Police and army bomb squads need a tracked robot with an arm and a gripper, so that no one has to walk up to a suspect object. It must open bags, lift small devices away and hold a disruptor on its target while the operators stay under cover and see what it does, by day or night. It works in houses, stairwells and buses, and outdoors in rain and mud.

Two people lift it from a van and set it down ready to work. They must be able to take the arm off with hand tools. If power fails, the arm must not drop what it holds. A stop on the robot itself must cut all drive power. The firing line must run apart from every other circuit and be made safe by hand.

Each squad orders one or two robots, brings its own disruptor, and keeps the robot for years. Its own fitter must be able to replace worn pieces. The maker is a small precision machine shop. It has no moulds or dies for this product, and assembles by hand at the bench.

| Need | Target or limit |
|---|---|
| Yearly volume | 30 |
| Load held at full reach | 5 kg |
| Reach from the arm's base | at least 1,100 mm |
| Objects gripped | up to 180 mm across |
| Stairs | 35°, risers up to 200 mm |
| Speed on the flat | at least 4 km/h |
| Work on one charge | 3 h |
| Width | at most 650 mm |
| Length when driving | at most 1,500 mm |
| Mass, ready to use | at most 70 kg |
| Disruptor | recoilless, 54 mm barrel, clear behind |
| Weather | rain and mud |

---

**1. What the stairs and the load ask**

At 35° with 200 mm risers, the stair edges lie 200 / sin 35° = 349 mm apart. I estimate all the parts at 74 kg, so I size the drives for 74 kg plus 5 kg held. The pull up the stairs is 79 × 9.81 × sin 35° = 445 N.

At the gripper, 5 kg at 1.24 m puts 61 N m on the shoulder. The arm's own weight brings this to an estimated 116 N m. The elbow sees about 55 N m and the wrist 18.7 N m.

**2. Getting onto the first step**

A plain pair of tracks loses twice. With 652 mm between axles it spans fewer than two steps, so at times it rests on a single edge. With its axles 107 mm above the ground, it also meets a 200 mm riser above the axle and cannot mount it. A fixed track long enough for three edges would drag its whole length through every turn.

I therefore add four tracked flippers, each 272 mm from axle to tip axle. Raised to 45°, the tip axle stands 300 mm high. Laid on the floor, the flippers stretch the span to about 1,190 mm, or three edges at all times, and the robot to 1,330 mm.

**3. Two motions through one axle**

Each wheel hub carries three sprockets: two for the 70 mm main belt and one for the 50 mm flipper belt. The flipper tracks thus need no motors of their own. A 20 mm cross shaft passes through the 23 mm bore of the hollow axles and swings both flippers of a pair.

To raise one end about the far axle, with the arm folded back so that the weight lies about midway, the tips must push 74 × 9.81 × 0.326 / 0.924 = 256 N. That is 70 N m at the shaft, against 110 N m rated. A tolerance ring under the worm wheel slips at 170 N m, so a landing loads the teeth no further. The encoder reads the shaft itself, so a slip does not upset it.

**4. Track drives in a narrow hull**

Each track motor is 158 mm long behind its face. Two in line need 316 mm and the hull is 274 mm wide inside, so they lie at opposite corners. The gearhead's 21 N m becomes 25 N m through 30 and 36 teeth. At a pitch radius of 92.3 mm that gives 271 N a side, 542 N in all. At 130 rpm the belt runs at 58 × 10 mm × 130 = 75 m/min, or 4.5 km/h.

The hull is a screwed box of 6061 plate: floor 5 mm, sides 8 mm, lid 6 mm. A welded tub would need its axle seats bored after welding. Here dowels in the floor set the sides and gearboxes, and a worn side can be replaced.

**5. An arm that holds without power**

A single boom of 1,100 mm would overhang the 780 mm hull. Two links of 520 and 420 mm fold over it.

For the joints I weigh strain wave reducers against worms. A strain wave reducer wastes less power, but can be driven backward, so only a brake would hold the load. The large worm has a lead angle of atan(2.5 / 28) = 5.1°, below the friction angle of 5.7° at a friction of 0.10. That margin is thin, so every joint motor has a brake as well. The price is efficiency: 47% at a friction of 0.10, and 34% at 0.17.

| Joint | Needs | Gives at 0.17 friction |
|---|---|---|
| Shoulder | 116 N m | 20 × 22 × 0.34 = 150 N m (rated 130) |
| Elbow | 55 N m | 10 × 22 × 0.34 = 75 N m (rated 90, at 0.12) |
| Turret, on a 35° slope | 116 × sin 35° = 67 N m | 75 N m (rated 90, at 0.12) |
| Wrist | 18.7 N m | 4.5 × 24 × 0.32 = 35 N m (rated 25) |

Turret, shoulder, elbow and flippers share one worm size, which keeps spares few. The shoulder and elbow motors lie in the upper arm tube, 60 mm across with a 3 mm wall. At 116 N m it bears about 16 MPa, and some 50 MPa beside its pin holes, so the motors set its size.

The turret stands over the front axle. The arm's 116 N m tips the robot forward; about 50 kg behind, acting at 0.326 m, holds it down with 160 N m on level ground. With the arm out downhill on a slope, the balance on lowered flippers has to be worked out.

**6. Jaws that do not squeeze an object out**

Simple pivoting jaws on 110 mm arms would each stand about 50° off parallel at a 180 mm opening. Parallel links keep the faces square up to 200 mm, or 199 mm between their rubber coats. One worm drives both fingers with 33 N m: 16.5 / 0.11 = 150 N of grip. At a friction of 0.2 the two faces hold 60 N, against the load's 49 N. A device must not hang on so thin a margin, so each face is brushed with polyurethane rubber 0.5 mm thick, which the squad's fitter can renew. At a friction of 0.33, which is to be tested wet, the coated faces hold 2 × 0.33 × 150 = 99 N, twice the load. Two thrust bearings keep the worm's push off the motor. The worm's lead angle of atan(1.5 / 16) = 5.4° is too close to the 5.7° above for it to hold the grip alone when power fails, so this motor has a spring brake too. Even with no friction in the worm, only 33 / 21 / 220 = 0.007 N m would reach the brake, which holds 0.03 N m. It makes the motor 82 mm long instead of 66 mm, and the roll spindle that houses it 16 mm longer. The forearm is 420 mm long to make up for this: at 440 mm, the shoulder would see 119 N m.

A cover over each finger's wheel keeps mud out of the gearing. The palm plates reach at least 4.5 mm past the wheels to hold the covers; cut closer to the nose, they would leave the wheels standing out almost 3 mm.

**7. Cables through turning joints**

Outside loops would snag in doorways, so the arm's power and data cores run through hollow joint shafts. They lie there in a slack coil that winds as the joint turns. The roll axis is endless and has a slip ring. On the arm, four leads stay outside: the one from the deck to the turret, one from the forearm's root to its camera, one from there to the gripper's camera, with a loop at the wrist, and the disruptor's own, strapped along the arm.

**8. Seeing, stopping and firing**

Cameras look from both end walls, the forearm, the gripper and a pan and tilt mast. The last three have infrared lamps.

The stop button opens the contactor that feeds the motors, and the spring brakes close. The firing pair runs only from its module through an arming plug to a deck socket. Pulling the plug opens both poles and shorts the socket.

The disruptor's 54 mm ring sits 93 mm above the forearm's axis and is open behind.

**9. Making thirty a year without moulds**

- Hull plates, rails and flipper frames: laser blanks finished on the mill. Pocket corners of 10 mm radius in the floor and lid suit a 16 mm cutter.
- Gearbox housings: milled from 6061 block, with seats in line bored in one set-up.
- Flipper frames, column, knuckle and gripper plates: 7075, for strength at low mass.
- Hollow axles and joint shafts: 42CrMo4, turned and ground. Worms: 16MnCr5, case-hardened, against bought aluminium bronze wheels.
- Hood and arm sleeve: PA12, sintered, which needs no mould.
- Jaw gear covers: milled from acetal. Jaw faces: primed, and brushed with two-part polyurethane rubber.
- Bought: T10 polyurethane belts with steel cords, gearmotors, bearings, seals, battery, computer and radio.

**10. Assembly and service**

1. Build the flipper gearboxes on their shafts; screw them and the track motors to the floor.
2. Press bearings and axles into their carriers, fit these to the sides, and slide the sides over the shafts and dowel them to the floor. Add the end walls and wiring.
3. Fit inner sprockets, rollers and rails, then the main belt, then the outer sprockets. The belt's guide ribs run between the sprockets.
4. Add flippers, root wheels and flipper belts. An eye bolt tensions each main belt, a jack screw each flipper belt.
5. Close the lid; fit battery, hatch and hood.
6. Build the arm gearboxes on the bench, choosing shims by measurement. Join the arm while threading its cores.
7. Fit arm, mast and antenna; zero the encoders.

The arm comes off with five M6 screws and one deck plug. The battery lifts out under a hatch held by 14 screws. That is slow, so daily charging goes through the hood's socket.

**11. Check against the brief**

The handles, the weight cut and the operators' control unit that I call for are not yet in the model below; all three hold up its release.

| Target | Verdict |
|---|---|
| 30 a year | No piece made in the shop needs a mould or die; whether its hours suffice isn't shown, and has to be worked out from machining and bench times |
| 5 kg at full reach | By calculation the shoulder has 12% in hand, and the coated jaws hold 99 N against 49 N; the coat's friction and wear are to be tested wet |
| Reach 1,100 mm | Met: 520 + 420 + 303 = 1,243 mm to the grip |
| Grip 180 mm | Met: 200 - 2 × 0.5 = 199 mm between the coated faces |
| Stairs | Thrust 542 N against 445 N before belt and gear losses; these, foothold and balance to be tested |
| 4 km/h | Met: 4.5 km/h |
| 3 h | 25.2 × 35 / 250 W = 3.5 h; the average power is to be tested |
| Width 650 mm | Met: 586 mm over the end screws |
| Length 1,500 mm | Met: 1,330 mm |
| Mass 70 kg | Missed on the 74 kg estimate; about 69 kg with the battery out. More than 4 kg, since the 74 kg may be low, and what the handles add must come out of hull plates, wheels and steel shafts. Their strength, and the 160 N m that keeps the robot from tipping, must be worked out anew, and the first robot weighed |
| Lifted by two people | Missed for want of handles on the hull. Mast and antenna fill the rear wall, and the belts run 7 mm from the deck's edges, so the handles' place, the room for gloved hands, the balance and their hold in the hull have to be worked out |
| Disruptor | The 54 mm ring is for recoilless barrels only, and open behind. With the arm low and level to the front, the mast and the antenna stand close to the blast's path: the safe aims have to be worked out |
| Rain and mud | Gaskets and lip seals on hull, joints and cameras, and covers over the jaws' gearing; to be tested |
| Arm off, stop, separate firing line | Met by layout; stopping to be tested |
| Hold without power | The joint brakes' torque isn't specified yet: without worm friction they must hold up to 67 / 22 / 40 = 0.076 N m, at the turret. Holding, above all by the jaws, to be tested |
| Work from cover, day and night | Five cameras and a radio are drawn; the operators' control unit isn't in the model yet, and the radio's range is to be tested |
| Opening bags | To be tested on zips and straps |
| Repair by the squad's fitter | Belts, wheels and most motors unscrew; a way to change pressed bearings, bonded tubes and the roll, pan and tilt motors is still to be laid down |

Weak spots, each open until its limit, label or test named here is in place:

- A recoiling disruptor is barred: with the upper arm upright, 155 N m / 0.613 m = 253 N on the ring reaches the shoulder's peak.
- The mast must not serve as a lifting handle, and needs a label that says so. Its bearings reach their static rating at an estimated 330 N on the head.
- The two flipper pairs would collide if both folded inward: 2 × (272 + 68) = 680 mm, against 652 mm between axles. The controller must keep them apart.
- The jaws can reach the main belts: with the upper arm upright and turned toward a side, the lower jaw strikes one by the time the forearm dips 46°. The controller must keep the arm off the tracks.
- The life of the coiled cores is still to be tested.

design.py (build123d, millimetres) builds the pieces and their assembly, and ends with product, the parts list, where each made piece names the folder of its shop programs. Its other words: bodies: what moves as one, the first standing still; joins: how the copies of a body hold; joints: a tree, each at 0 in the pose drawn; loops: pins that close a linkage; couples: gears, screws, belts and cables; cables: drawn only; order: each copy with the way it comes from, and how far; show: about six seconds of the product at work; yearly: how many are made in a year; spec: the ratings, loads, sizes and flows of such a product; drives: what moves each axis; tools: tool points with their payload. Part 1 of 6:

FILE: design.py
"""TMR-II bomb disposal robot: two tracks, four tracked flippers, a five-axis arm with a parallel gripper, a pan and tilt mast."""
from collections import defaultdict
from contextlib import contextmanager
from functools import cache
from math import acos, asin, atan2, cos, degrees, hypot, pi, radians, sin, sqrt, tan
from types import SimpleNamespace

from build123d import *


# ---------------------------------------------------------------- Pose (degrees)
FRONT_FLIPPER, REAR_FLIPPER = 68, -8.2  # above level; the rear pair rests on a flat floor
ARM_HEADING = -47.5  # from +x
FOREARM_DIP, GRIPPER_DIP = 14, 30  # below level
FINGER_SPREAD = 28
HEAD_TILT = 14

# ---------------------------------------------------------------- Fits and standards
PRESS, SEAT = 0.01, 0.02  # on a k5 journal, and off an N7 seat
SLIP = 0.04  # off a shaft that slides into an H7 hole
SLOT_PLAY, SLOT_ROOM = 0.04, 1  # of a dowel in its slot: across, and each way along
HEX_PLAY = 0.08  # off a milled hexagon that slides into a broached one
TANG_PLAY = 0.15  # of a motor's tang in a worm's slot
GLUE, TUBE_GLUE = 0.1, 0.4  # off a bonded spigot: in a machined bore, and on or in drawn tube
LEAD_IN = (1.6, 2.2)  # the 20 degree cone over which a lip seal goes on: how much thinner it starts, and its length
CLEARANCE = {2: 2.4, 2.5: 2.9, 3: 3.4, 4: 4.5, 5: 5.5, 6: 6.6, 8: 9, 10: 11}  # ISO 273
PITCH = {2: 0.4, 2.5: 0.45, 3: 0.5, 4: 0.7, 5: 0.8, 6: 1, 8: 1.25, 10: 1.5, 12: 1, 16: 1.5, 20: 1.5}  # ISO 261; from M12 the fine threads of panel parts
CAP_HEAD = {2: 3.8, 2.5: 4.5, 3: 5.5, 4: 7, 5: 8.5, 6: 10}  # ISO 4762
BUTTON_HEAD = {2.5: 4.7, 3: 5.7, 4: 7.6, 5: 9.5, 6: 10.5}  # ISO 7380
SUNK_HEAD = 2.24  # ISO 10642, times d
WASHERS = {5: (5.3, 10, 1), 6: (6.4, 12, 1.6)}  # ISO 7089
KEYS = {2: (2, 1.2, 1), 5: (5, 3, 2.3), 6: (6, 3.5, 2.8), 8: (7, 4, 3.3)}  # DIN 6885, by width: height, depth in shaft, depth in hub
CIRCLIPS = {17: (16.2, 1), 30: (28.6, 1.5), 35: (33, 1.5)}  # DIN 471: groove, thickness
BEARINGS = {  # ISO 15: bore, outside, width
    "608": (8, 22, 7), "6000": (10, 26, 8), "6001": (12, 28, 8), "6004": (20, 42, 12), "6006": (30, 55, 13), "6800": (10, 19, 5),
    "6804": (20, 32, 7), "6806": (30, 42, 7), "6903": (17, 30, 7), "6907": (35, 55, 10),
    "7000": (10, 26, 8), "7003": (17, 35, 10)}
LEFT, RIGHT, FORE, BACK, DOWN, UP = (-1, 0, 0), (1, 0, 0), (0, -1, 0), (0, 1, 0), (0, 0, -1), (0, 0, 1)
ENDS = SIDES = (-1, 1)


def tight(code):
    """A bearing's sizes as its journal and its seat have them, where they press."""
    bore, outside, width = BEARINGS[code]
    return bore + (PRESS if bore > 6 else PRESS / 2), outside - SEAT, width


def ring(circle, count, start=0):
    """Points spaced evenly round a bolt circle."""
    return [(circle / 2 * cos(radians(start + 360 * k / count)), circle / 2 * sin(radians(start + 360 * k / count))) for k in range(count)]


def grid(dx, dy, x=0, y=0):
    """The corners of a rectangle about (x, y)."""
    return [(x + i * dx / 2, y + j * dy / 2) for i in (-1, 1) for j in (-1, 1)]


def pair(*points):
    """The points and their mirror images in x."""
    return [(side * x, y) for x, y in points for side in ((-1, 1) if x else (1,))]


def on(points, z):
    return [(x, y, z) for x, y in points]


# ---------------------------------------------------------------- Hull
WHEELBASE, AXLE_Z = 652, 107
HULL_L, HULL_W, WALL = 780, 290, 8
BELLY_Z, FLOOR_T, WALL_TOP, LID_T, HATCH_T = 60, 5, 176, 6, 3
GASKET_T, FOAM_T, GASKET_GAP = 1.2, 1.5, 1  # rubber and foam when free, and both when squeezed
FLOOR_Z, LID_Z = BELLY_Z + FLOOR_T, WALL_TOP + GASKET_GAP
DECK_Z, WALL_Y, END_X = LID_Z + LID_T, HULL_W / 2 - WALL, HULL_L / 2 - WALL
RIM_X = [125 * k for k in range(-3, 4)]  # lid and floor screws along the sides
RIM_Y = [-110, -30, 30, 110]  # across the ends
RIM_SCREWS = [(x, s * (WALL_Y + WALL / 2)) for x in RIM_X for s in (-1, 1)] + [(e * (END_X + WALL / 2), y) for y in RIM_Y for e in (-1, 1)]
SIDE_POCKETS = [(-274, -96, 98), (-274, -126, 79), (-88, 90, 98), (-77, 36, 79), (164, 274, 79)]  # from, to, and the height of the foot
SIDE_DOWELS = grid(560, HULL_W - WALL)
FIXED_DOWELS, SLIDING_DOWELS = SIDE_DOWELS[1:3], SIDE_DOWELS[::3]  # a side plate is fixed beside a flipper gearbox; its other dowel stands in a slot
END_SCREW_Z = [85, 120, 155]
HATCH_X, HATCH_OPENING, HATCH_LAP = 35, (130, 240), 12  # clear of the arm's plug
HATCH_BAY = (-93, 69)  # from the hatch's middle: the corner of a bay, in which the battery's leads lie back while the pack is changed
HATCH_SCREWS = [(HATCH_X + x, y) for x, y in pair((71, -126), (71, -63), (71, 0), (71, 63), (71, 126), (0, -126), (0, 126)) + [(HATCH_BAY[0] - 6, 63), (HATCH_BAY[0] - 6, 126)]]
HOOD_X, HOOD_W, HOOD_H, HOOD_WALL, HOOD_LIP = (118, 326), 178, 61, 3, 10.5  # no wider than the powder bed
HOOD_SCREWS = [(131 + 37 * k, s * (HOOD_W + HOOD_LIP) / 2) for k in range(6) for s in (-1, 1)]
HOOD_SOCKET, HOOD_SLOPE = (341, 49), 39  # x and height of the tether socket; degrees from upright
DECK_GROMMET, ARM_SOCKET, ARMING_AT = (226, 70), (-226, -82), (-200, 124)
FIRING_SOCKET, STOP_AT, GUARD_FLOOR = (-232, 124), (355, 70), 2  # on the deck
CAMERA_AT, SWITCH_AT, MAST_SOCKET = {-1: (0, 150), 1: (-14, 150)}, (-30, 90), (-62, 98)  # on the end walls (y, z)

# Inside the hull
BATTERY, BATTERY_DOWELS, BUFFERS = (122, 232, 98), [(HATCH_X, s * 106) for s in SIDES], grid(70, 110, HATCH_X)
BATTERY_PLUG, BATTERY_PLUG_AT = (36, 44, 16), (72, 90)
DRIVER, DRIVER_AT, DRIVER_HOLES = (60, 96, 26), (-165, -55), (48, 86)
CONTACTOR_AT, CONTACTOR_HOLES = (-185, 50), [(0, -26), (0, 26)]
FUSE_AT, FUSE_HOLES = (-125, 45), [(0, -32), (0, 32)]
BLOCK, BLOCK_AT, BLOCK_HOLES = (56, 110, 30), (-78, -45), [(0, -60), (0, 60)]
FIRING, FIRING_AT, FIRING_HOLES = (40, 60, 22), (-65, 75), [(0, -36), (0, 36)]
POWER_BOARD, POWER_AT, POWER_HOLES, STANDOFF = (100, 124), (155, -64), grid(90, 114), 8
COMPUTER, COMPUTER_AT = (84, 110, 34), (172, 0)
RADIO, RADIO_AT = (70, 96, 26), (272, 0)
BOX_EAR, BOARD_T = 6, 1.6
FLOOR_POCKET, FLOOR_POCKETS = 2, [(-372, -210, -100, 60), (210, 372, -60, 100), (-20, 90, -98, -5), (-20, 90, 5, 98), (118, 192, -131, -12), (-270, -92, 92, 131), (104, 212, 108, 131), (-212, -104, -131, -108)]
LID_POCKET, LID_POCKETS = 3, [(116, 372, -46, 46), (116, 372, 102, 131), (116, 372, -131, -102), (324, 372, -131, 46)]
WALL_POCKETS = {-1: [(-121, -22, 79, 162), (22, 121, 79, 162), (-121, 121, 79, 130)], 1: [(-121, -78, 79, 130), (88, 121, 79, 162), (-36, 8, 108, 130)]}

# ---------------------------------------------------------------- Belts and wheels (T10, ISO 17396)
BELT_PITCH, BELT_LAND, BELT_BACK = 10, 1, 2.7  # land inside and back outside the pitch line
BELT_TOOTH = (2.65, 1.74, 2.5)  # half width at root and tip, height
MAIN_TEETH, TIP_TEETH, MAIN_BELT_TEETH, FLIPPER_BELT_TEETH = 58, 34, 189, 101
MAIN_R, TIP_R = MAIN_TEETH * BELT_PITCH / 2 / pi, TIP_TEETH * BELT_PITCH / 2 / pi
TRACK_Y, TRACK_W, TRACK_CLEATS, TRACK_CLEAT_H, TRACK_BOW = 187, 70, 38, 12, (4000, 1000)
FLIPPER_Y, FLIPPER_W, FLIPPER_CLEATS, FLIPPER_CLEAT_H = 256, 50, 28, 11
GUIDE_Y, GUIDE_W, GUIDE_H = 12, 5, 5.5  # the belt's two guide ribs
FLIPPER_GUIDE_W = 10  # a flipper belt's one rib, between the sprocket and the root wheel and between the tip wheels
RIM_W, RIM_BORE, WEB_T, SPOKE_T = 18, 170, 6, 4.5
SPOKES, SPOKE_W = 6, 18
HUB_PILOT, HUB_D, HUB_SCREWS = 68, 88, ring(78, 6)
ROOT_PILOT, ROOT_SCREWS = 42, ring(56, 6)
TIP_FLANGE, TIP_BORE, TIP_HUB, TIP_GAP, TIP_W = 120, 92, 40, 7, 21

# Stations along each axle, from the middle of the hull
CARRIER_D, CARRIER_END, CARRIER_SCREWS = 61, 181, ring(74, 6)
AXLE_BEARINGS, AXLE_COLLAR, AXLE_END, AXLE_D, AXLE_BORE, AXLE_TRACK = (WALL_Y, 163), (173, 181.5), 205, 35, 23, 40
AXLE_FLANGE, HUB_Y, HUB_O_RING, HUB_KEY = 45, 187, 184.3, (8, 16, 196)  # an O-ring on the flange shuts the hub's keyway off from the wet
INNER_WEB, OUTER_WEB, FLIPPER_WEB, ROOT_WEB = 172, 202, 232, 262
FRAME_T, FRAME_SCREWS, FRAME_PILOT = 8, ring(46, 6, 30), 32
FRAME_Y = FLIPPER_Y - FRAME_T / 2
THRUST_Y, FLIPPER_HUB_Y, ROOT_BEARING_Y, SHAFT_END = FLIPPER_WEB + WEB_T, 239.5, 270, 284.1
FLIPPER_HUB_END, FLIPPER_KEY = 268, (6, 28, 253.75)  # two keys in each hub
CROSS_D, JACK_SLOT, JACK_X = 20, 16, 183
DOME_AF, DOME_L, DOME_NECK, DOME_THREAD, TOMMY_HOLE = 12, 18, 4, 6.5, (3.2, -6)  # the jack screw's head; a cross hole's size, and its place behind the dome's tip

# Track drive
GEAR_MODULE, GEAR_TEETH, PINION_TEETH, GEAR_Y, PINION_START, PINION_END = 2, 36, 30, (119, 135), 114, 132
MOTOR_OFFSET, MOTOR_Y, MOTOR_SCREWS = GEAR_MODULE * (GEAR_TEETH + PINION_TEETH) / 2, 108, ring(50, 4, 45)
MOTOR_PLATE_T, MOTOR_FEET, MOTOR_DOWEL, MOTOR_STAYS = 8, (-26, -10, 14), 2, [(24, 28), (24, -34)]
GEARBOX_Y, FOOT_T, FOOT_L, FOOT_SCREWS, FOOT_DOWELS = 98, 9, 100, grid(88, 40), pair((44, 0))

# Road rollers and return rollers
ROLLER_D, ROLLER_W, ROLLER_X = 58, 50, [-142 + 81 * k for k in range(4)]
ROLLER_Z = AXLE_Z - MAIN_R + BELT_LAND + BELT_TOOTH[2] + ROLLER_D / 2
RAIL_T, RAIL_GAP, RAIL_Z, RAIL_MID = 6, 52, (25, 65), (ROLLER_X[0] + ROLLER_X[-1]) / 2
BRACKET_X, BRACKET_SCREWS = [(a + b) / 2 for a, b in (ROLLER_X[:2], ROLLER_X[2:])], grid(32, 11, 0, 84.5)
BRACKET_W, BRACKET_POST, BRACKET_SHELF = 44, 16, (72, 77)  # the widths of its foot and its post; the height of its shelf at the edges and at the post
RETURN_X, RETURN_D, RETURN_W, RETURN_GAP = 127, 69, 14, 30
TENSION_Z, TENSION_FACE, TENSION_SCREWS = (104, 114, 156), 198, pair((28, 129))
TENSION_SLOT = 41  # wide enough for a 17 mm open spanner to swing on the long nut

# ---------------------------------------------------------------- Worm gearboxes
# Own frame: the joint turns about z, the worm lies along y at x = centre, the motor and the tube are at +y.
# Each is packed for life with PAO worm-gear grease, NLGI 00, which suits aluminium bronze, and shut by sealed bearings, O-ring and lip seal; no cable enters it.
LARGE = SimpleNamespace(
    name="Large", module=2.5, teeth=22, worm=28, centre=41.5, face=24, hub=42, hub_end=15, thread=34,
    drum=76, width=60, bore=63, barrel=42, tail=36, lobe=-6, neck=28, flange=42, cover_circle=69.5, cover_t=4, cap_t=5, cap_round=2,
    inner_bearing="6907", collar=40, bearing="6006", seat=16, seal=(30, 37, 4), shaft=25, hollow=13, shaft_end=82,
    wheel_key=(8, 25, 1.5), hub_key=(8, 32, 54), hub_keys=(1,), pin=(5, 57),
    worm_bearing="7003", worm_seat=21, worm_end=38, worm_way=30, tang=6, cap_screw=(4, 32), flange_screw=(5, 49.5),
    lid_circle=62, lid_screws=[(28.5, 25), (54.5, 24)], lid_round=3, way=8, way_y=(16, 35), way_r=21.75,
    motor=40, motor_shaft=12, pilot=22, motor_screw=(4, 32), dowel=(4, 22.5), tube=60, tube_wall=3, spigot=35, spigot_bore=50 + TUBE_GLUE, flange_t=6, tube_pin=(4, 6))
SMALL = SimpleNamespace(
    name="Small", module=1.5, teeth=24, worm=18, centre=27, face=15, hub=26, hub_end=12, thread=21,
    drum=56, width=45, bore=41, barrel=32, tail=27, lobe=-5, neck=21, flange=32, cover_circle=48.5, cover_t=3, cap_t=4, cap_round=1.5,
    inner_bearing="6903", collar=21, bearing="6903", seat=13, seal=(17, 23, 3), shaft=17, hollow=8, shaft_end=50,
    wheel_key=(5, 18, 2), hub_key=(5, 16, 41), hub_keys=(1, -1), pin=(4, 40),
    worm_bearing="7000", worm_seat=14, worm_end=28, worm_way=22, tang=4, cap_screw=(3, 24), flange_screw=(4, 37.5),
    lid_circle=46, lid_screws=[(18, 19), (36.5, 15)], lid_round=1.5, way=4.2, way_y=(8, 26), way_r=16,
    motor=28, motor_shaft=8, pilot=13, motor_screw=(3, 22), dowel=(3, 17), tube=45, tube_wall=2, spigot=28, spigot_bore=36, flange_t=5, tube_pin=(3, 5))
PILOT_DEPTH, BACKLASH, WORM_SHIM, WORM_LEDGE, TUBE_PIN_Z = 2, 0.15, 0.5, 3, 18
OUTPUT_SHIM, END_FLOAT = 0.5, 0.04  # behind the bearing in an arm gearbox's cover: the middle of a set of shims, and the float that the chosen one leaves
ENCODER_D, ENCODER_HOLE, MAGNET, MAGNET_GAP = 38, 15, (16, 30, 2), 2  # the magnet disc's bore, outside and thickness, and how far it lies from the bearing
ENCODER_CHIP, ENCODER_PLUG = 11.2, 12.5  # from the board's middle
ENCODER_COVER_T, ENCODER_ROOM = 7.5, 6
MOTOR_PLUG = SimpleNamespace(height=8, size=(15, 6), apart=4, encoder=10)  # a motor's two plugs lie so far from its axis, and its encoder's plug so far
SHAFT_WINDOW = (9, 48, 78)  # the harness leaves a large joint shaft by this window: its width, its start and its end
LINER_BORE, LINER_LIP, LINER_PRESS = 11.2, 2.5, 0.1
TURRET_DRUM, TURRET_FOOT, TURRET_SCREWS = 84, 8, [(-38, 34), (-38, -41), (70, -41), (70, 12)]
CLUTCH_D, CLUTCH_W, CLUTCH_RING = 34, 26, 1  # the flippers' slip clutch: its sleeve, and the depth of its tolerance ring
FLIPPER_FLANGE, FLIPPER_FACE, FLIPPER_PILOT, FLIPPER_FLANGE_SCREWS = 50, 36, 44, grid(41, 41)

# ---------------------------------------------------------------- Arm
TURRET_X, ARM_PLATE_T, ARM_PLATE_X, ARM_PLATE_Y = -WHEELBASE / 2, 8, (-376, -88), (-62, 82)
ARM_PLATE_SCREWS, ARM_DOWELS = [(-341, -54), (-270, -50), (-270, 0)], [(-302, -53), (-102, -46)]
CLAMP_X, CLAMP_Y = -124, (ARM_PLATE_Y[0] - 9, ARM_PLATE_Y[1] + 9)
CAN_D, CAN_BORE, CAN_END, REST_T, REST_TOP, REST_SEAT = 50, 47, -116, 22, 284, 268
TURRET_Z, SHOULDER_Z, UPPER_ARM, FOREARM = DECK_Z + ARM_PLATE_T + LARGE.width / 2, 324, 520, 420
SHOULDER_SIDE, ELBOW_SIDE, WRIST_SIDE = 57, 71, 58  # sideways steps from link to link
COLUMN_D, COLUMN_HEAD, COLUMN_W, COLUMN_FOOT, COLUMN_ROUND = 48, 56, (-21, 28), 258, 3
SLEEVE_Z, SLEEVE_W, SLEEVE_CHAMFER = (176, 358), 65, 14  # above the shoulder
ROOT_FACE, LUG_TOP, LUG_SCREWS = 35, 46, [(8, 36), (27, 36)]

# Cameras
MODULE_D, MODULE_H, MODULE_POCKET, MODULE_HOLES, WINDOW_T, LAMP_D, LAMP_H = 38, 18, 26, [(0, -15), (0, 15)], 3, 22, 16
SIGHT_W, SIGHT_T, SIGHT_NECK, SIGHT_TOP, SIGHT_RING, SIGHT_LENS, SIGHT_LAMP, DISRUPTOR = 72, 44, 15, 226, 93, 153, 198, 54
SIGHT_SCREWS, SIGHT_GLANDS = pair((0, 217), (22, 202), (28, 172), (28, 138), (17, 127)), pair((9, 143))
LENS_COLLAR = (17.5, 23, 10)  # bore, outside and free length
MODULE_SOCKET, SOCKET_DEPTH, RING_SOCKET, PLUG_WAY = -13, 5, (16.2, 13.5), 12  # a module's socket in its back, the one for its infrared ring, and the room for a plug
SIGHT_ROOM, SIGHT_ROOM_DEPTH, SIGHT_COVER_T, SIGHT_ROUND = (-23, 23, 133, 196), 11, 5, 1.5  # the junction room in the sight's back
JUNCTION, JUNCTION_Y, JUNCTION_HOLES, JUNCTION_LIFT = (42, 20), 184, pair((17, 5.5)), 1  # its board
JUNCTION_PLUGS, JUNCTION_ROW = {"arm": -13, "gripper": 0.5, "sight": 13}, -6.5  # along the board's lower edge
EYE_Z, EYE_LENS, EYE_TOP, EYE_LAMP = (35, 82), 78, 114, 137
EYE_GLAND, LEAD_CLIP, CLIP_REACH, LEAD_D = (MODULE_SOCKET, EYE_LENS), (-10, 4), 9, 5.5  # all on the backs
EYE_WAY_Z, CUP_PLUG = EYE_Z[1] - 15, (8, 4)  # the drilled way to the gripper's lamp, and its plug
ROOT_CAP_T, CAMERA_PLUG = 2, (14, 30, 22)  # the forearm root's cap, and its plug's diameter, height and reach
EYE_SCREWS, EYE_LAMP_SCREWS = pair((21, 57), (21, 101), (0, 106)), pair((14, 123), (12, 150))
CHEEK_SCREWS = grid(20, 26, 50, 50)

# Wrist roll and gripper. Own frame: z along the gripper from the wrist axis, y up
ROLL_RISE, ROLL_W, ROLL_Y, ROLL_SCREWS = 8, 54, (-27, 51), pair((21, -22), (21, 44))
KNUCKLE_Z, ROLL_Z, ROLL_COVER_T = (-19, 16), (18, 78), 5
ROLL_MODULE, SPINDLE_TEETH, ROLL_TEETH, ROLL_GEAR_Z, SPINDLE_BEARINGS = 1, 46, 22, (68, 76), (27, 53)
ROLL_MOTOR_Y, ROLL_MOTOR_Z, JAW_MOTOR_Z = ROLL_MODULE * (SPINDLE_TEETH + ROLL_TEETH) / 2, 56, 112
ROLL_BUSH_L, ROLL_BUSH_FLOOR = 4, 81.5  # the pinion's outer bearing, in a blind seat of the cover
ROLL_DOWELS, ROLL_DOWEL = pair((20, ROLL_MOTOR_Y)), (3, 10, 2.5)  # they set the cover on the housing: diameter, length, and how far they stand out
HAND_FACE = ring(18, 6, 90)  # six holes in a hand motor's face: two take dowels, which carry its torque, and four take screws
HAND_DOWELS, HAND_SCREWS, HAND_PLATE = HAND_FACE[::3], HAND_FACE[1::3] + HAND_FACE[2::3], 4
HAND_DOWEL_HOLE = 2.6  # in a hand motor's plate, where its pilot centres it
HAND_MOTOR_L, KNUCKLE_BOSS = 82, (30, -32)  # the boss on the knuckle's back covers the brake: its diameter and its end
CROSS_PIN, CROSS_PIN_Z, WORM_PIN_TURN = (2, 12), 10, 48  # its sizes; how far from the motor's face; degrees round the jaw worm
JAW_GEAR = SimpleNamespace(module=1.5, teeth=21, worm=16, centre=23.75, face=13, thread=22, hub=8)
THRUST_BEARING, PIVOT_BUSH = (8, 16, 5), (8, 10, 6)  # bore, outside and length
PALM_W, PLATE_T, LINK_T, LINK_L, LINK_W, HEX, HEX_PILOT = 24, 4, 4, 110, 11, 12, 11.9
FINGER_HUB, FINGER_JOURNAL, LINK_BOSS = 20, 17, 21  # round the hexagon, which carries a whole grip on one finger
FINGER_Z, FOLLOWER, NOSE_Z = 147, (-20, 18), (165, 181)  # the follower's pivot lies so far behind and outside the finger's
BASE_SCREWS, NOSE_SCREWS = [(122, -16.3), (122, 16.3)], [(173, -13), (173, 13)]
COVER_SCREWS = [(FINGER_Z, s * (JAW_GEAR.centre + 21.9)) for s in SIDES]
FINDER_SCREWS, FINDER_LEAD = [(147, 0), (157, 0)], -10.7
LINK_X = PALM_W / 2 + PLATE_T + 0.5
JAW_W, JAW_L, JAW_FACE, JAW_BACK, KNOB_X = 32, 70, 16, 5, 46
COAT_T = 0.5  # the rubber brushed on each jaw's face
JAW_FORK = (20, 7)  # the gap between a jaw's cheeks, and how far its floor lies outside the finger's pin
NOTCH_X, NOTCH_W, NOTCH_ANGLE = 28, 26, 135  # the V across each jaw, which seats a pipe

# ---------------------------------------------------------------- Mast and antenna
MAST_AT, MAST_CLAMP, MAST_CLAMP_SCREWS = (418, -72), (132, 168), grid(52, 20, 0, 150)
POST_D, POST_TOP, MAST_D, MAST_BORE, MAST_TOP, MAST_PLUG_Z = 28, 254, 30, 25, 331, 183
POST_COLLAR = (35, 44, 27)  # across its flats and its corners, and its height
PAN_Z, PAN_W, PAN_SCREWS, PAN_BEARINGS, PAN_PIN_Z = (319, 340, 345, 369), 44, grid(35, 35), (341, 356.5), 325
PAN_SEAL, SPINDLE_BORE, SPINDLE_END, SPINDLE_WAY, NECK_PILOT, MAST_DRAIN = (20, 30, 5), 12, PAN_Z[1] - 1.6, (3.2, 4.3), 15, 5
POST_BORE, PAN_MOTOR_Z, PAN_PLATE, COUPLING_Z, SLIP_RING_Z, SLIP_RING = 21.5, 276, 4, (282.5, 296.5), 297, (5, 22, 38)
CARTRIDGE_FLANGE, PAN_WAY, HOME_SWITCH, TANG, PAN_TANG_Z = (30, 3), 9.4, (3, 8.5), 2.5, COUPLING_Z[1] - 5.8
YOKE_Z, YOKE_W, YOKE_GAP, YOKE_T, YOKE_COVER_T, TILT_Z = (379, 405), 35, 46, 8, 2, 464
YOKE_SCREWS, YOKE_COVER_SCREWS = pair((9, 394)), pair((0, 384), (13, 388), (13, 432), (13, 464), (0, 477))
NECK_SCREWS, NECK_SINK, TINY_SCREWS = pair((10.5, 0)), 6.5, pair((5, 0))
HEAD_W, HEAD_H, HEAD_FRONT, HEAD_BACK, HEAD_SCREWS = 44, 58, 36, 28, grid(34, 48)
SERVO_X, SERVO_W, SERVO_Z, SERVO_SCREWS = (-11, 21), 17, (-24, 8), pair((4.5, -13.5))  # the tilt servo in the head
ANTENNA_AT, ANTENNA_BASE, ANTENNA_SCREWS, COAX_Z = (440, 48), (104, 166), grid(58, 36, 0, 135), 118
SPRING_Z, HOLDER_TOP, ANTENNA_TOP, ANTENNA_D = (184, 254), 313, 655, 24

# ---------------------------------------------------------------- Materials and finishes
ALU, HARD_ALU, STAINLESS, SHAFT_STEEL = "aluminium 6061-T6", "aluminium 7075-T6", "stainless steel 303", "alloy steel 42CrMo4"
CASE_STEEL, BRONZE, GEAR_BRONZE, EPDM, FOAM = "case-hardening steel 16MnCr5", "phosphor bronze", "aluminium bronze CuAl10Ni", "rubber EPDM", "foam"
BLACK, BRIGHT, BLACKENED = "#15181f anodised aluminium", "stainless steel", "blackened steel"
PIECES = {}


def made(name, material=ALU, finish=BLACK, **words):
    """Lists a piece that the shop makes."""
    PIECES[name] = {"folder": name.lower().replace(" ", "_"), "material": material, "finish": finish, **words}
    return cache


def bought(name, sold_as, material, finish, grams=None, **words):
    """Lists a piece that is bought."""
    PIECES[name] = {"bought": sold_as, "material": material, "finish": finish, **({"grams": grams} if grams else {}), **words}
    return cache


def threads(d, points, way, length, male=False, pitch=None):
    """The threads of a bought piece."""
    return [{"male": male, "d": d, "pitch": pitch or PITCH[d], "from": list(p), "to": list(Vector(p) + Vector(way) * length)} for p in points]


# ================================================================ Features
# Each works on the piece that is being built, and notes itself in FEATURES, where the machine programs find their holes and profiles.
FEATURES = []


def aim(origin, z, x=None):
    """A place whose z axis, and x axis if given, point as told."""
    return Location(Plane(origin, x_dir=x, z_dir=z))


def turned(*corners):
    """Revolves a profile of (diameter, z) or (diameter, z, chamfer) about z."""
    points = []
    for k, (d, z, *cut) in enumerate(corners):
        for d2, z2, *_ in (corners[k - 1], corners[(k + 1) % len(corners)]) if cut else ():
            share = cut[0] / hypot((d2 - d) / 2, z2 - z)
            points.append((d / 2 + (d2 - d) / 2 * share, z + (z2 - z) * share))
        points += [] if cut else [(d / 2, z)]
    FEATURES.append({"kind": "profile", "points": points})
    with BuildSketch(Plane.XZ) as section:
        Polygon(*points, align=None)
    revolve(section.sketch, Axis.Z)


def slab(outline, z0, z1, mode=Mode.ADD, plane=Plane.XY):
    """Extrudes a sketch from z0 to z1 along the plane's normal."""
    extrude(plane.offset(z0) * outline, z1 - z0, dir=plane.z_dir, mode=mode)


def pocket(outline, z0, z1, plane=Plane.XY):
    slab(outline, z0, z1, Mode.SUBTRACT, plane)


def shape(*corners, r=0):
    """A polygon; corners are rounded by r, or by their own third number."""
    with BuildSketch() as sketch:
        Polygon(*[c[:2] for c in corners], align=None)
        for x, y, *own in corners:
            if radius := own[0] if own else r:
                fillet(sketch.vertices().sort_by_distance((x, y, 0))[0], radius)
    face = sketch.sketch.face()
    return Sketch([face if face.normal_at().Z > 0 else -face])


def box(x0, x1, y0, y1, r=0):
    return shape((x0, y0), (x1, y0), (x1, y1), (x0, y1), r=r)


def disc(d, x=0, y=0):
    with BuildSketch() as sketch:
        with Locations((x, y)):
            Circle(d / 2)
    return sketch.sketch


def hexagon(across):
    return shape(*ring(across / cos(pi / 6), 6))


def blend(outline, radius, *near):
    """Rounds the corners of a sketch that lie nearest to the points."""
    with BuildSketch() as sketch:
        add(outline)
        for x, y in near:
            fillet(sketch.vertices().sort_by_distance((x, y, 0))[0], radius)
    return sketch.sketch


def hole(kind, points, way, steps, **words):
    """Cuts stepped holes; a step is (diameter at the mouth, diameter at its end, depth)."""
    for point in points:
        FEATURES.append({"kind": kind, "at": tuple(point), "way": tuple(way), **words})
    for mouth, end, depth in steps:
        planes = [Plane(point, z_dir=way) for point in points]
        add([Solid.make_cylinder(end / 2, depth, p) if mouth == end else Solid.make_cone(mouth / 2, end / 2, depth, p) for p in planes], mode=Mode.SUBTRACT)


def drilled(points, way, d, depth):
    hole("drill", points, way, [(d, d, depth)], d=d, depth=depth)


def cleared(points, way, screw, depth):
    drilled(points, way, CLEARANCE[screw], depth)


def tapped(points, way, m, depth, through=False):
    core, deeper = round(m - PITCH[m] + 0.001, 2 if m < 4 else 1), 0 if through else 2 * PITCH[m]
    hole("tap", points, way, [(m, m, depth)] + [(core, core, depth + deeper)] * (not through), d=core, depth=depth + deeper, m=m, thread=depth, through=through)


def sunk(points, way, screw, depth):
    d, head = CLEARANCE[screw], round(SUNK_HEAD * screw + 0.08, 1)
    hole("drill", points, way, [(d, d, depth), (head, d, (head - d) / 2)], d=d, depth=depth, sink=head)


def counterbored(points, way, screw, depth, head_depth):
    cleared(points, way, screw, depth)
    hole("flat", points, way, [(CAP_HEAD[screw] + 1, CAP_HEAD[screw] + 1, head_depth)], d=CAP_HEAD[screw] + 1, depth=head_depth)


def bored(points, way, d, depth, lead=0.5):
    """An H7 seat with its lead-in."""
    hole("bore", points, way, [(d, d, depth)] + [(d + 2 * lead, d, lead)] * bool(lead), d=d, depth=depth, lead=lead)


def dowel_holes(points, way, d, depth, run_on=2.5):
    """Blind and reamed; the drill runs on past the reamer."""
    hole("bore", points, way, [(d, d, depth), (d - 0.2, d - 0.2, depth + run_on)], d=d, depth=depth, lead=0, blind=True, run_on=run_on)


def dowel_slot(at, toward, d, depth, face=0, blind=False):
    """Up into a plate from its face, for the second of two dowels: it points at the first, so that their distance need not agree."""
    along = (Vector(toward) - Vector(at)).normalized() * SLOT_ROOM
    FEATURES.append({"kind": "slot", "ends": [tuple(Vector(at) + along * s) for s in SIDES], "width": d + SLOT_PLAY, "depth": depth, "blind": blind})
    with BuildSketch() as slot:
        with Locations(at):
            SlotCenterPoint((0, 0), along, d + SLOT_PLAY)
    pocket(slot.sketch, face, face + depth)


def key_seat(shaft, width, length, z, side=1):
    """A DIN 6885 keyseat on the +x or the -x side of a shaft along z."""
    with BuildSketch() as seat:
        with Locations((0, z)):
            SlotOverall(length, width, rotation=90)
    pocket(seat.sketch, *sorted((side * (shaft / 2 - KEYS[width][1]), side * (shaft / 2 + 1))), Plane.YZ)


def keyway(bore, width, z0, z1, plane=Plane.XY):
    """A DIN 6885 keyway on the plane's +x side of a bore."""
    reach = bore / 2 + KEYS[width][2]
    FEATURES.append({"kind": "keyway", "plane": plane, "w": width, "to": reach, "span": (z0, z1)})
    pocket(box(0, reach, -width / 2, width / 2), z0, z1, plane)


def hex_hole(x, z0, z1):
    """Broached, for a finger's shaft."""
    FEATURES.append({"kind": "hex", "at": (x, 0, 0), "across": HEX, "span": (z0, z1)})
    pocket(Pos(x, 0) * hexagon(HEX), z0, z1)


def gear_teeth(module, teeth, z0, z1, backlash=BACKLASH):
    """Cuts 20 degree involute teeth into a blank; a tooth stands on +x."""
    FEATURES.append({"kind": "teeth", "module": module, "teeth": teeth, "span": (z0, z1), "backlash": backlash})
    r = module * teeth / 2
    base, root, tip = r * cos(radians(20)), r - 1.25 * module, r + 1.1 * module
    involute = lambda radius: tan(a := acos(min(base / radius, 1))) - a
    half_gap = lambda radius: pi / teeth / 2 + backlash / 2 / r - involute(r) + involute(radius)
    start = max(base, root + 0.35 * module)
    flank = [(radius, half_gap(radius)) for radius in (start, (start + tip) / 2, tip)]
    foot = (root, max(flank[0][1] - 0.22 * module / root, 0.08 * module / root))
    gaps = []
    for k in range(teeth):
        spot = lambda radius, angle: Vector(radius * cos(a := angle + (2 * k + 1) * pi / teeth), radius * sin(a), z0)
        up, down = [spot(*p) for p in flank], [spot(radius, -angle) for radius, angle in flank]
        floor = [down[0], spot(foot[0], -foot[1]), spot(*foot), up[0]]
        edges = [Edge.make_three_point_arc(*up), Edge.make_line(up[2], down[2]), Edge.make_three_point_arc(*down), *map(Edge.make_line, floor, floor[1:])]
        gaps.append(Solid.extrude(Face(Wire(edges)), (0, 0, z1 - z0)))
    add(gaps, mode=Mode.SUBTRACT)


def wheel_outside(size):
    return size.module * (size.teeth + 2.4)


def throated_teeth(size):
    """Cuts a worm wheel's throat, and the gaps that its worm sweeps out, so that the two touch along lines; a tooth stands on +x."""
    a, m, lead, pitch_r = size.centre, size.module, pi * size.module, size.module * size.teeth / 2
    tip, rim = size.worm / 2 + 1.2 * m, wheel_outside(size) / 2 + 0.3

    def flank(h, radius, side):
        """The point of a gap's side at a height and a radius: the furthest that the thread comes there while the wheel turns."""
        reach, angles = acos(min((a - sqrt(tip**2 - h**2)) / radius, 1)), []
        for turn in (reach * k / 40 for k in range(-40, 41)):
            across = a - radius * cos(turn)
            half = lead / 4 + 0.02 - (hypot(across, h) - size.worm / 2) * tan(radians(20))
            angles.append(side * (turn - (radius * sin(turn) - lead * atan2(h, across) / 2 / pi) / pitch_r) + half / pitch_r)
        return Vector(radius * cos(angle := side * max(angles)), radius * sin(angle), h)

    sections = []
    for h in (k * (size.face / 2 + 0.1) / 3 for k in range(-3, 4)):
        root = a - sqrt(tip**2 - h**2)
        up, down = [[flank(h, root + (rim - root) * share, side) for share in (0, 0.08, 0.25, 0.5, 0.75, 1)] for side in SIDES]
        sections.append(Wire([Edge.make_spline(up), Edge.make_line(up[-1], down[-1]), Edge.make_spline(down[::-1]), Edge.make_line(down[0], up[0])]))
    gap = Solid.make_loft(sections)
    Torus(a, size.worm / 2 - m, mode=Mode.SUBTRACT)
    add([Rot(0, 0, (2 * k + 1) * 180 / size.teeth) * gap for k in range(size.teeth)], mode=Mode.SUBTRACT)


def worm_thread(size):
    """Cuts a single right-hand start; the groove crosses +x at z = 0."""
    lead, m = pi * size.module, size.module
    root, out = size.worm / 2 - 1.25 * m, size.worm / 2 + 1.1 * m
    half = lambda r: lead / 4 + BACKLASH / 2 + (r - size.worm / 2) * tan(radians(20))
    FEATURES.append({"kind": "worm", "lead": lead, "root": 2 * root, "tip": 2 * half(root), "outside": size.worm + 2 * m, "length": size.thread})
    groove = Face(Wire.make_polygon([(root, 0, -half(root)), (out, 0, -half(out)), (out, 0, half(out)), (root, 0, half(root))]))
    turn = Solid.sweep(groove, Wire([Edge.make_helix(lead, lead, size.worm / 2)]), is_frenet=True)
    turns = int(size.thread / 2 / lead + 1.5)
    for k in range(-turns, turns):
        add(Pos(0, 0, k * lead) * turn, mode=Mode.SUBTRACT)


def belt_grooves(teeth, z0, z1):
    """Cuts T10 grooves round a rim; one lies on +x."""
    r = teeth * BELT_PITCH / 2 / pi - BELT_LAND
    groove = shape((r + 1, -4), (r + 1, 4), (r - 3, 2.1, 2.1), (r - 3, -2.1, 2.1))
    pocket(Sketch([Rot(0, 0, 360 * k / teeth) * groove.face() for k in range(teeth)]), z0, z1)


def spoke_windows(inner, outer, spoke, corner, z0, z1):
    """Cuts the windows between six spokes; one spoke lies on +x."""
    wedge = Rot(0, 0, 180 / SPOKES) * Pos(spoke / 2 / sin(pi / SPOKES), 0) * shape((0, 0), *[(outer, s * outer * tan(pi / SPOKES)) for s in (-1, 1)])
    with BuildSketch() as window:
        add((disc(outer) & wedge) - disc(inner))
        fillet(window.vertices(), corner)
    pocket(Sketch([Rot(0, 0, 360 * k / SPOKES) * window.sketch.face() for k in range(SPOKES)]), z0, z1)


# ================================================================ Belt paths
def belt_path(wheels, bows=()):
    """The pitch line, anticlockwise round (x, y, r) wheels, as runs of (start, heading, curvature, length).

    Run 2k lies on wheel k. bows gives the radius to which the run after a wheel arches, or 0 if it is straight."""
    normals = []
    for k, (x, y, r) in enumerate(wheels):
        x2, y2, r2 = wheels[(k + 1) % len(wheels)]
        apart, way, bow = hypot(x2 - x, y2 - y), atan2(y2 - y, x2 - x), bows[k] if k < len(bows) else 0
        corner = lambda a, b: acos((apart**2 + a**2 - b**2) / (2 * apart * a))
        if bow:
            normals.append((way - pi + corner(bow - r, bow - r2), way - corner(bow - r2, bow - r), bow))
        else:
            normals.append((way - acos((r - r2) / apart),) * 2 + (0,))
    runs = []
    for k, (x, y, r) in enumerate(wheels):
        x2, y2, r2 = wheels[(k + 1) % len(wheels)]
        come, (go, land, bow) = normals[k - 1][1], normals[k]
        runs.append(((x + r * cos(come), y + r * sin(come)), come + pi / 2, 1 / r, r * ((go - come) % (2 * pi))))
        start, end = (x + r * cos(go), y + r * sin(go)), (x2 + r2 * cos(land), y2 + r2 * sin(land))
        runs.append((start, go + pi / 2, 1 / bow if bow else 0, bow * ((land - go) % (2 * pi)) if bow else hypot(end[0] - start[0], end[1] - start[1])))
    return runs


def belt_spot(runs, s, out=0):
    """The point at length s along a belt, moved outward, and the heading there."""
    s %= sum(run[3] for run in runs)
    for (x, y), heading, bend, length in runs:
        if s <= length + 1e-9:
            turn = heading + bend * s
            dx, dy = ((sin(turn) - sin(heading)) / bend, (cos(heading) - cos(turn)) / bend) if bend else (s * cos(heading), s * sin(heading))
            return (x + dx + out * sin(turn), y + dy - out * cos(turn)), turn
        s -= length


def tensioned(path, teeth, low, high):
    """The setting between low and high at which a belt of so many teeth is taut."""
    for _ in range(40):
        middle = (low + high) / 2
        low, high = (middle, high) if sum(run[3] for run in path(middle)) < teeth * BELT_PITCH else (low, middle)
    return low


def groove_angle(runs, wheel, first_tooth=0):
    """The direction, in degrees, of a groove of that wheel which holds a tooth of the belt."""
    _, heading, bend, _ = runs[2 * wheel]
    return degrees(heading - pi / 2 + bend * ((first_tooth - sum(run[3] for run in runs[:2 * wheel])) % BELT_PITCH))


def track_path(return_z):
    roller = (RETURN_X, return_z, RETURN_D / 2 + BELT_LAND + BELT_TOOTH[2])
    return belt_path([(-WHEELBASE / 2, AXLE_Z, MAIN_R), (WHEELBASE / 2, AXLE_Z, MAIN_R), roller], (0, *TRACK_BOW[::-1]))


def flipper_path(length):
    return belt_path([(0, 0, MAIN_R), (length, 0, TIP_R)])


RETURN_Z, FLIPPER_L = tensioned(track_path, MAIN_BELT_TEETH, 190, 220), tensioned(flipper_path, FLIPPER_BELT_TEETH, 250, 300)
TRACK, FLIPPER_TRACK = track_path(RETURN_Z), flipper_path(FLIPPER_L)
FLIPPER_ANGLE = {-1: 180 - FRONT_FLIPPER, 1: REAR_FLIPPER}  # by end of the hull
WHEEL_ANGLE = {-1: groove_angle(TRACK, 0), 1: groove_angle(TRACK, 1)}
FIRST_TOOTH = {e: MAIN_R * radians(WHEEL_ANGLE[e] - FLIPPER_ANGLE[e] - groove_angle(FLIPPER_TRACK, 0)) % BELT_PITCH for e in (-1, 1)}


def belt_outline(runs, out):
    """The face inside a line that runs parallel to the pitch line."""
    edges, s = [], 0
    for *_, bend, length in runs:
        a, b, c = [belt_spot(runs, s + share * length, out)[0] for share in (0, 0.5, 1)]
        edges.append(Edge.make_three_point_arc(a, b, c) if bend else Edge.make_line(a, c))
        s += length
    return Sketch([Face(Wire(edges))])


def belt_band(runs, teeth, width, first_tooth=0):
    root, tip, height = BELT_TOOTH
    form = [(-root, 0), (-tip, height), (tip, height), (root, 0)]
    inside = [belt_spot(runs, first_tooth + k * BELT_PITCH + s, -BELT_LAND - h)[0] for k in range(teeth) for s, h in form]
    slab(Sketch([Face(belt_outline(runs, BELT_BACK).face().outer_wire(), [Wire.make_polygon(inside)])]), -width / 2, width / 2)


def guide_rib(runs, middle, width):
    slab(belt_outline(runs, 0) - belt_outline(runs, -BELT_LAND - GUIDE_H), middle - width / 2, middle + width / 2)


def belt_cleats(runs, count, cleat):
    """Spaces cleats round a belt's back; a cleat is drawn with x along the belt and y outward."""
    spots = [belt_spot(runs, sum(run[3] for run in runs) * (k + 0.3) / count, BELT_BACK) for k in range(count)]
    add([Pos(*point) * Rot(0, 0, degrees(heading) + 180) * cleat for point, heading in spots])


# ================================================================ Standard parts
def socket(across, top, depth):
    pocket(hexagon(across), top - depth, top + 1)


def shank(d, length):
    return (0, -length), (d, -length, 0.11 * d)


@cache
def make_cap_screw(d, length):
    with BuildPart() as screw:
        turned(*shank(d, length), (d, 0), (CAP_HEAD[d], 0), (CAP_HEAD[d], d, 0.09 * d), (0, d))
        socket({2: 1.5, 2.5: 2, 3: 2.5}.get(d, d - 1), d, 0.55 * d)
    return screw.part


@cache
def make_button_screw(d, length):
    head = BUTTON_HEAD[d]
    with BuildPart() as screw:
        turned(*shank(d, length), (d, 0), (head, 0), (head, 0.09 * d), (0.9 * head, 0.24 * d), (0.72 * head, 0.42 * d), (0.48 * head, 0.55 * d), (0, 0.55 * d))
        socket({2.5: 1.5, 3: 2, 4: 2.5, 5: 3, 6: 4}[d], 0.55 * d, 0.35 * d)
    return screw.part


@cache
def make_sunk_screw(d, length):
    with BuildPart() as screw:
        turned(*shank(d, length), (d, -(SUNK_HEAD - 1) * d / 2), (SUNK_HEAD * d, 0), (0, 0))
        socket({3: 2, 4: 2.5, 5: 3}[d], 0, 0.4 * d)
    return screw.part


@cache
def make_set_screw(d, length):
    with BuildPart() as screw:
        turned(*shank(d, length), (d, 0), (0, 0))
        socket(d / 2, 0, 0.39 * length)
    return screw.part


@cache
def make_ring(bore, outside, width):
    """A washer, shim or spacer."""
    with BuildPart() as part:
        turned((bore, 0), (outside, 0), (outside, width), (bore, width))
    return part.part


@cache
def make_dowel_pin(d, length):
    with BuildPart() as part:
        turned((0, 0), (d, 0, 0.1 * d), (d, length, 0.1 * d), (0, length))
    return part.part


def parting(bore, outside):
    return bore + 0.32 * (outside - bore)


def ball_row(code, d, gap=0):
    width = BEARINGS[code][2]
    low, high = 0.3 * width - gap, 0.7 * width + gap
    return [(d, low), (d + 3, low), (d + 3, high), (d, high)] if code in ("6006", "6903", "7000", "7003") else []


@cache
def make_inner_ring(code):
    bore, outside, width = BEARINGS[code]
    d = parting(bore, outside)
    with BuildPart() as part:
        turned((bore, 0, 0.3), (d, 0), *ball_row(code, d), (d, width), (bore, width, 0.3))
    return part.part


@cache
def make_outer_ring(code):
    bore, outside, width = BEARINGS[code]
    d = parting(bore, outside) + 0.6
    with BuildPart() as part:
        turned((d, 0), (outside, 0, 0.3), (outside, width, 0.3), (d, width), *ball_row(code, d, 0.03)[::-1])
    return part.part


@cache
def make_seal(bore, outside, width):
    """A lip seal, open toward -z; its rubber jacket is over size."""
    wall = min((outside - bore) / 3, 3)
    with BuildPart() as seal:
        turned((outside + 0.2, 0), (outside + 0.2, width), (bore + 1, width), (bore, 0.3 * width), (bore + wall, 0.3 * width), (bore + wall, 0.7 * width), (outside - wall / 2, 0.7 * width), (outside - wall / 2, 0))
    return seal.part


@cache
def make_o_ring(bore, cord):
    with BuildPart() as o_ring:
        Torus((bore + cord) / 2, cord / 2)
    return o_ring.part


@cache
def make_key(width, length):
    """Lies along z, from x = 0 outward."""
    with BuildPart() as key:
        with BuildSketch(Plane.YZ):
            SlotOverall(length, width, rotation=90)
        extrude(amount=KEYS[width][0])
    return key.part


@cache
def make_circlip(shaft):
    groove, thick = CIRCLIPS[shaft]
    with BuildPart() as clip:
        slab(disc(groove + 0.1 * shaft + 2.5, -0.02 * shaft) - disc(groove) - box(0, shaft, -1.5, 1.5), 0, thick)
    return clip.part


@cache
def make_nut(d, across, height):
    with BuildPart() as nut:
        turned((d, 0), (across, 0), (1.16 * across, 0.08 * across), (1.16 * across, height - 0.08 * across), (across, height), (d, height))
        slab(hexagon(across), 0, height, Mode.INTERSECT)
    return nut.part


# ================================================================ Hull
def under_motor_plate(e, *along):
    return [(e * (WHEELBASE / 2 - MOTOR_OFFSET - x), e * (MOTOR_Y + MOTOR_PLATE_T / 2)) for x in along]

def motor_stays(e):
    """In x and height."""
    return [(e * (WHEELBASE / 2 - MOTOR_OFFSET - x), AXLE_Z + z) for x, z in MOTOR_STAYS]


def pockets(boxes, r, z0, z1):
    """Lightens a plate; a box is (x0, x1, y0, y1)."""
    for sizes in boxes:
        pocket(box(*sizes, r), z0, z1)


def under_gearbox(e, points):
    return shifted(points, (e * WHEELBASE / 2, -e * GEARBOX_Y))


def driver_screws(e):
    return grid(*DRIVER_HOLES, -e * DRIVER_AT[0], -e * DRIVER_AT[1])


def shifted(points, by):
    return [(x + by[0], y + by[1]) for x, y in points]


def box_screws(size):
    return grid(size[0] - 2 * BOX_EAR, size[1] + 2 * BOX_EAR)


ARM_NUTS = ARM_PLATE_SCREWS + [(CLAMP_X, y) for y in CLAMP_Y]
FLOOR_UNITS = [("Contactor", CONTACTOR_AT, CONTACTOR_HOLES), ("Main fuse", FUSE_AT, FUSE_HOLES), ("Fuse block", BLOCK_AT, BLOCK_HOLES), ("Firing module", FIRING_AT, FIRING_HOLES)]


@made("Floor")
def make_floor():
    """Its dowel holes set the side plates, the flipper gearboxes and the motor plates to each other."""
    with BuildPart() as floor:
        slab(box(-HULL_L / 2, HULL_L / 2, -HULL_W / 2, HULL_W / 2, 2), 0, FLOOR_T)
        pockets(FLOOR_POCKETS, 10, FLOOR_T - FLOOR_POCKET, FLOOR_T)
        cleared(on(RIM_SCREWS, FLOOR_T), DOWN, 4, FLOOR_T)
        bored(on(FIXED_DOWELS, FLOOR_T), DOWN, 4, FLOOR_T, lead=0)
        for x, y in SLIDING_DOWELS:
            dowel_slot((x, y), (-x, y), 4, FLOOR_T)
        bored(on(BATTERY_DOWELS, FLOOR_T), DOWN, 6, FLOOR_T, lead=0)
        for e in ENDS:
            cleared(on(under_motor_plate(e, *MOTOR_FEET) + under_gearbox(e, FOOT_SCREWS), FLOOR_T), DOWN, 5, FLOOR_T)
            bored(on(under_motor_plate(e, MOTOR_DOWEL), FLOOR_T), DOWN, 4, FLOOR_T, lead=0)
            sliding, fixed = under_gearbox(e, FOOT_DOWELS)[::e]
            bored(on([fixed], FLOOR_T), DOWN, 5, FLOOR_T, lead=0)
            dowel_slot(sliding, fixed, 5, FLOOR_T)
            tapped(on(driver_screws(e), FLOOR_T), DOWN, 3, FLOOR_T, through=True)
        for _, at, holes in FLOOR_UNITS:
            tapped(on(shifted(holes, at), FLOOR_T), DOWN, 4, FLOOR_T, through=True)
        tapped(on(shifted(POWER_HOLES, POWER_AT), FLOOR_T), DOWN, 3, FLOOR_T, through=True)
    return floor.part


def side_plate(s):
    """Drawn in x and height; the two sides differ in the face that is pocketed, and in the end at which the motor is stayed."""
    short = lambda x: s * min(s * x, abs(motor_stays(s)[0][0]) - 10)
    with BuildPart() as plate:
        slab(box(-HULL_L / 2, HULL_L / 2, FLOOR_Z, WALL_TOP), 0, WALL)
        pockets([(short(x0), short(x1), foot, WALL_TOP - 13) for x0, x1, foot in SIDE_POCKETS], 12, *((0, WALL - 3) if s < 0 else (3, WALL)))
        cleared(on(motor_stays(s), WALL), DOWN, 4, WALL)
        dowel_holes([(x, FLOOR_Z, WALL / 2) for x, _ in SIDE_DOWELS[::2]], BACK, 4, 8)
        for e in ENDS:
            bored([(e * WHEELBASE / 2, AXLE_Z, WALL)], DOWN, CARRIER_D, WALL, lead=0)
            tapped(on(shifted(CARRIER_SCREWS, (e * WHEELBASE / 2, AXLE_Z)), WALL), DOWN, 4, WALL, through=True)
            cleared([(e * (END_X + WALL / 2), z, WALL) for z in END_SCREW_Z], DOWN, 4, WALL)
        for x in BRACKET_X:
            tapped(on(shifted(BRACKET_SCREWS, (x, 0)), WALL), DOWN, 4, WALL, through=True)
        tapped(on(shifted(TENSION_SCREWS, (RETURN_X, 0)), WALL), DOWN, 6, WALL, through=True)
        tapped([(x, FLOOR_Z, WALL / 2) for x in RIM_X], BACK, 4, 9)
        tapped([(x, WALL_TOP, WALL / 2) for x in RIM_X], FORE, 4, 9)
    return plate.part


@made("Left side plate")
def make_left_side_plate():
    return side_plate(-1)


@made("Right side plate")
def make_right_side_plate():
    return side_plate(1)


def end_wall(e):
    """Drawn across and up, as seen from outside."""
    slab(box(-WALL_Y, WALL_Y, FLOOR_Z, WALL_TOP), 0, WALL)
    pockets(WALL_POCKETS[e], 10, 0, WALL - 3)
    tapped([(y, FLOOR_Z, WALL / 2) for y in RIM_Y], BACK, 4, 9)
    tapped([(y, WALL_TOP, WALL / 2) for y in RIM_Y], FORE, 4, 9)
    for s in SIDES:
        tapped([(s * WALL_Y, z, WALL / 2) for z in END_SCREW_Z], (-s, 0, 0), 4, 10)
    tapped(on([CAMERA_AT[e]], WALL), DOWN, 20, WALL, through=True)


@made("Front wall")
def make_front_wall():
    with BuildPart() as wall:
        end_wall(-1)
    return wall.part


@made("Rear wall")
def make_rear_wall():
    with BuildPart() as wall:
        end_wall(1)
        tapped(on([SWITCH_AT, MAST_SOCKET], WALL), DOWN, 16, WALL, through=True)
        tapped(on(shifted(MAST_CLAMP_SCREWS, (MAST_AT[1], 0)) + shifted(ANTENNA_SCREWS, (ANTENNA_AT[1], 0)), WALL), DOWN, 5, WALL, through=True)
        tapped([(ANTENNA_AT[1], COAX_Z, WALL)], DOWN, 10, WALL, through=True)  # for the antenna lead's gland
    return wall.part


def hatch_outline(grow, r):
    x, y, bay_x, bay_y = HATCH_OPENING[0] / 2 + grow, HATCH_OPENING[1] / 2 + grow, HATCH_BAY[0] - grow, HATCH_BAY[1] - grow
    return shape(*shifted([(-x, -y), (x, -y), (x, y), (bay_x, y), (bay_x, bay_y), (-x, bay_y)], (HATCH_X, 0)), r=r)


@made("Lid")
def make_lid():
    with BuildPart() as lid:
        slab(box(-HULL_L / 2, HULL_L / 2, -HULL_W / 2, HULL_W / 2, 2) - hatch_outline(0, 5) - disc(24, *DECK_GROMMET), 0, LID_T)
        cleared(on(RIM_SCREWS, LID_T), DOWN, 4, LID_T)
        tapped(on(HATCH_SCREWS + HOOD_SCREWS, LID_T), DOWN, 4, LID_T, through=True)
        tapped(on(shifted(box_screws(COMPUTER), COMPUTER_AT) + shifted(box_screws(RADIO), RADIO_AT), LID_T), DOWN, 3, LID_T, through=True)
        pockets(LID_POCKETS, 10, 0, LID_POCKET)
        for thread, spots in ((20, [ARM_SOCKET, ARMING_AT]), (16, [STOP_AT]), (12, [FIRING_SOCKET])):
            tapped(on(spots, LID_T), DOWN, thread, LID_T, through=True)
        bored(on(ARM_DOWELS, LID_T), DOWN, 6, LID_T, lead=0)
        drilled(on(ARM_NUTS, LID_T), DOWN, 8.7, LID_T)  # for M6 clinch nuts
    return lid.part


@made("Lid gasket", EPDM, "black rubber")
def make_lid_gasket():
    with BuildPart() as gasket:
        slab(box(-HULL_L / 2, HULL_L / 2, -HULL_W / 2, HULL_W / 2, 2) - box(2 - END_X, END_X - 2, 2 - WALL_Y, WALL_Y - 2, 2), 0, GASKET_T)
        cleared(on(RIM_SCREWS, GASKET_T), DOWN, 4, GASKET_T)
    return gasket.part


@made("Hatch")
def make_hatch():
    with BuildPart() as hatch:
        slab(hatch_outline(HATCH_LAP, 6), 0, HATCH_T)
        cleared(on(HATCH_SCREWS, HATCH_T), DOWN, 4, HATCH_T)
    return hatch.part


@made("Hatch gasket", FOAM, "black rubber")
def make_hatch_gasket():
    with BuildPart() as gasket:
        slab(hatch_outline(HATCH_LAP, 6) - hatch_outline(0, 5), 0, FOAM_T)
        cleared(on(HATCH_SCREWS, FOAM_T), DOWN, 4, FOAM_T)
    return gasket.part


HOOD_WAY = (sin(radians(HOOD_SLOPE)), 0, cos(radians(HOOD_SLOPE)))


def hood_outline(grow):
    return box(HOOD_X[0] - grow, HOOD_X[1] + grow, -HOOD_W / 2 - grow, HOOD_W / 2 + grow, 12 + grow) + box(HOOD_X[1] - 20, 357 + grow, -24 - grow, 24 + grow, 6 + grow)


def hood_body(inset):
    """The hood's outside, or with an inset the room in it."""
    (x0, x1), top, (sx, sz) = HOOD_X, HOOD_H - inset, HOOD_SOCKET
    slope = lambda x: sz - inset / HOOD_WAY[2] - (x - sx) * tan(radians(HOOD_SLOPE))
    with BuildPart() as body:
        with BuildSketch(Plane.XY.offset(-inset)):
            add(box(x0 + inset, x1 - inset, inset - HOOD_W / 2, HOOD_W / 2 - inset, 12 - inset))
        extrude(amount=HOOD_H, taper=2)
        fillet(body.edges().group_by(Axis.Z)[-1], 7 - inset)
        wedge = shape((x1 - 22, -inset), (357 - inset, -inset), (357 - inset, slope(357 - inset), 6 - inset), (x1 + 2, slope(x1 + 2)), (x1 - 22, slope(x1 + 2)))
        slab(wedge, inset - 24, 24 - inset, plane=Plane.XZ)
    return body.part


@made("Hood", "PA12", "#111419 paint")
def make_hood():
    with BuildPart() as hood:
        add(hood_body(0))
        slab(hood_outline(4) + box(HOOD_X[0] + 4, HOOD_X[1], -HOOD_W / 2 - HOOD_LIP, HOOD_W / 2 + HOOD_LIP, 6), 0, 4)
        add(hood_body(HOOD_WALL), mode=Mode.SUBTRACT)
        cleared(on(HOOD_SCREWS, 4), DOWN, 4, 4)
        drilled([(HOOD_SOCKET[0], 0, HOOD_SOCKET[1])], tuple(-v for v in HOOD_WAY), 20.4, HOOD_WALL + 1)
    with BuildPart() as standing:  # on its front end, as it is sintered
        add(Rot(0, -90, 0) * hood.part)
    return standing.part


@made("Hood gasket", FOAM, "black rubber")
def make_hood_gasket():
    with BuildPart() as gasket:
        slab(hood_outline(4) + box(HOOD_X[0] + 4, HOOD_X[1], -HOOD_W / 2 - HOOD_LIP, HOOD_W / 2 + HOOD_LIP, 6) - hood_outline(-HOOD_WALL), 0, FOAM_T)
        cleared(on(HOOD_SCREWS, FOAM_T), DOWN, 4, FOAM_T)
    return gasket.part


# ================================================================ Axles; drawn along z, from the middle of the hull
@made("Carrier")
def make_carrier():
    (inner, outer), (_, seat, width), flange, d = AXLE_BEARINGS, tight("6907"), HULL_W / 2, CARRIER_D - SLIP
    with BuildPart() as carrier:
        turned((seat, inner, 0.5), (d, inner, 0.5), (d, flange), (85, flange), (85, flange + 5, 0.5), (CARRIER_D, flange + 5), (CARRIER_D, CARRIER_END, 0.5),
               (seat, CARRIER_END, 0.8), (seat, outer), (50, outer), (50, inner + width), (seat, inner + width))
        sunk(on(CARRIER_SCREWS, flange + 5), DOWN, 4, 5)
    return carrier.part
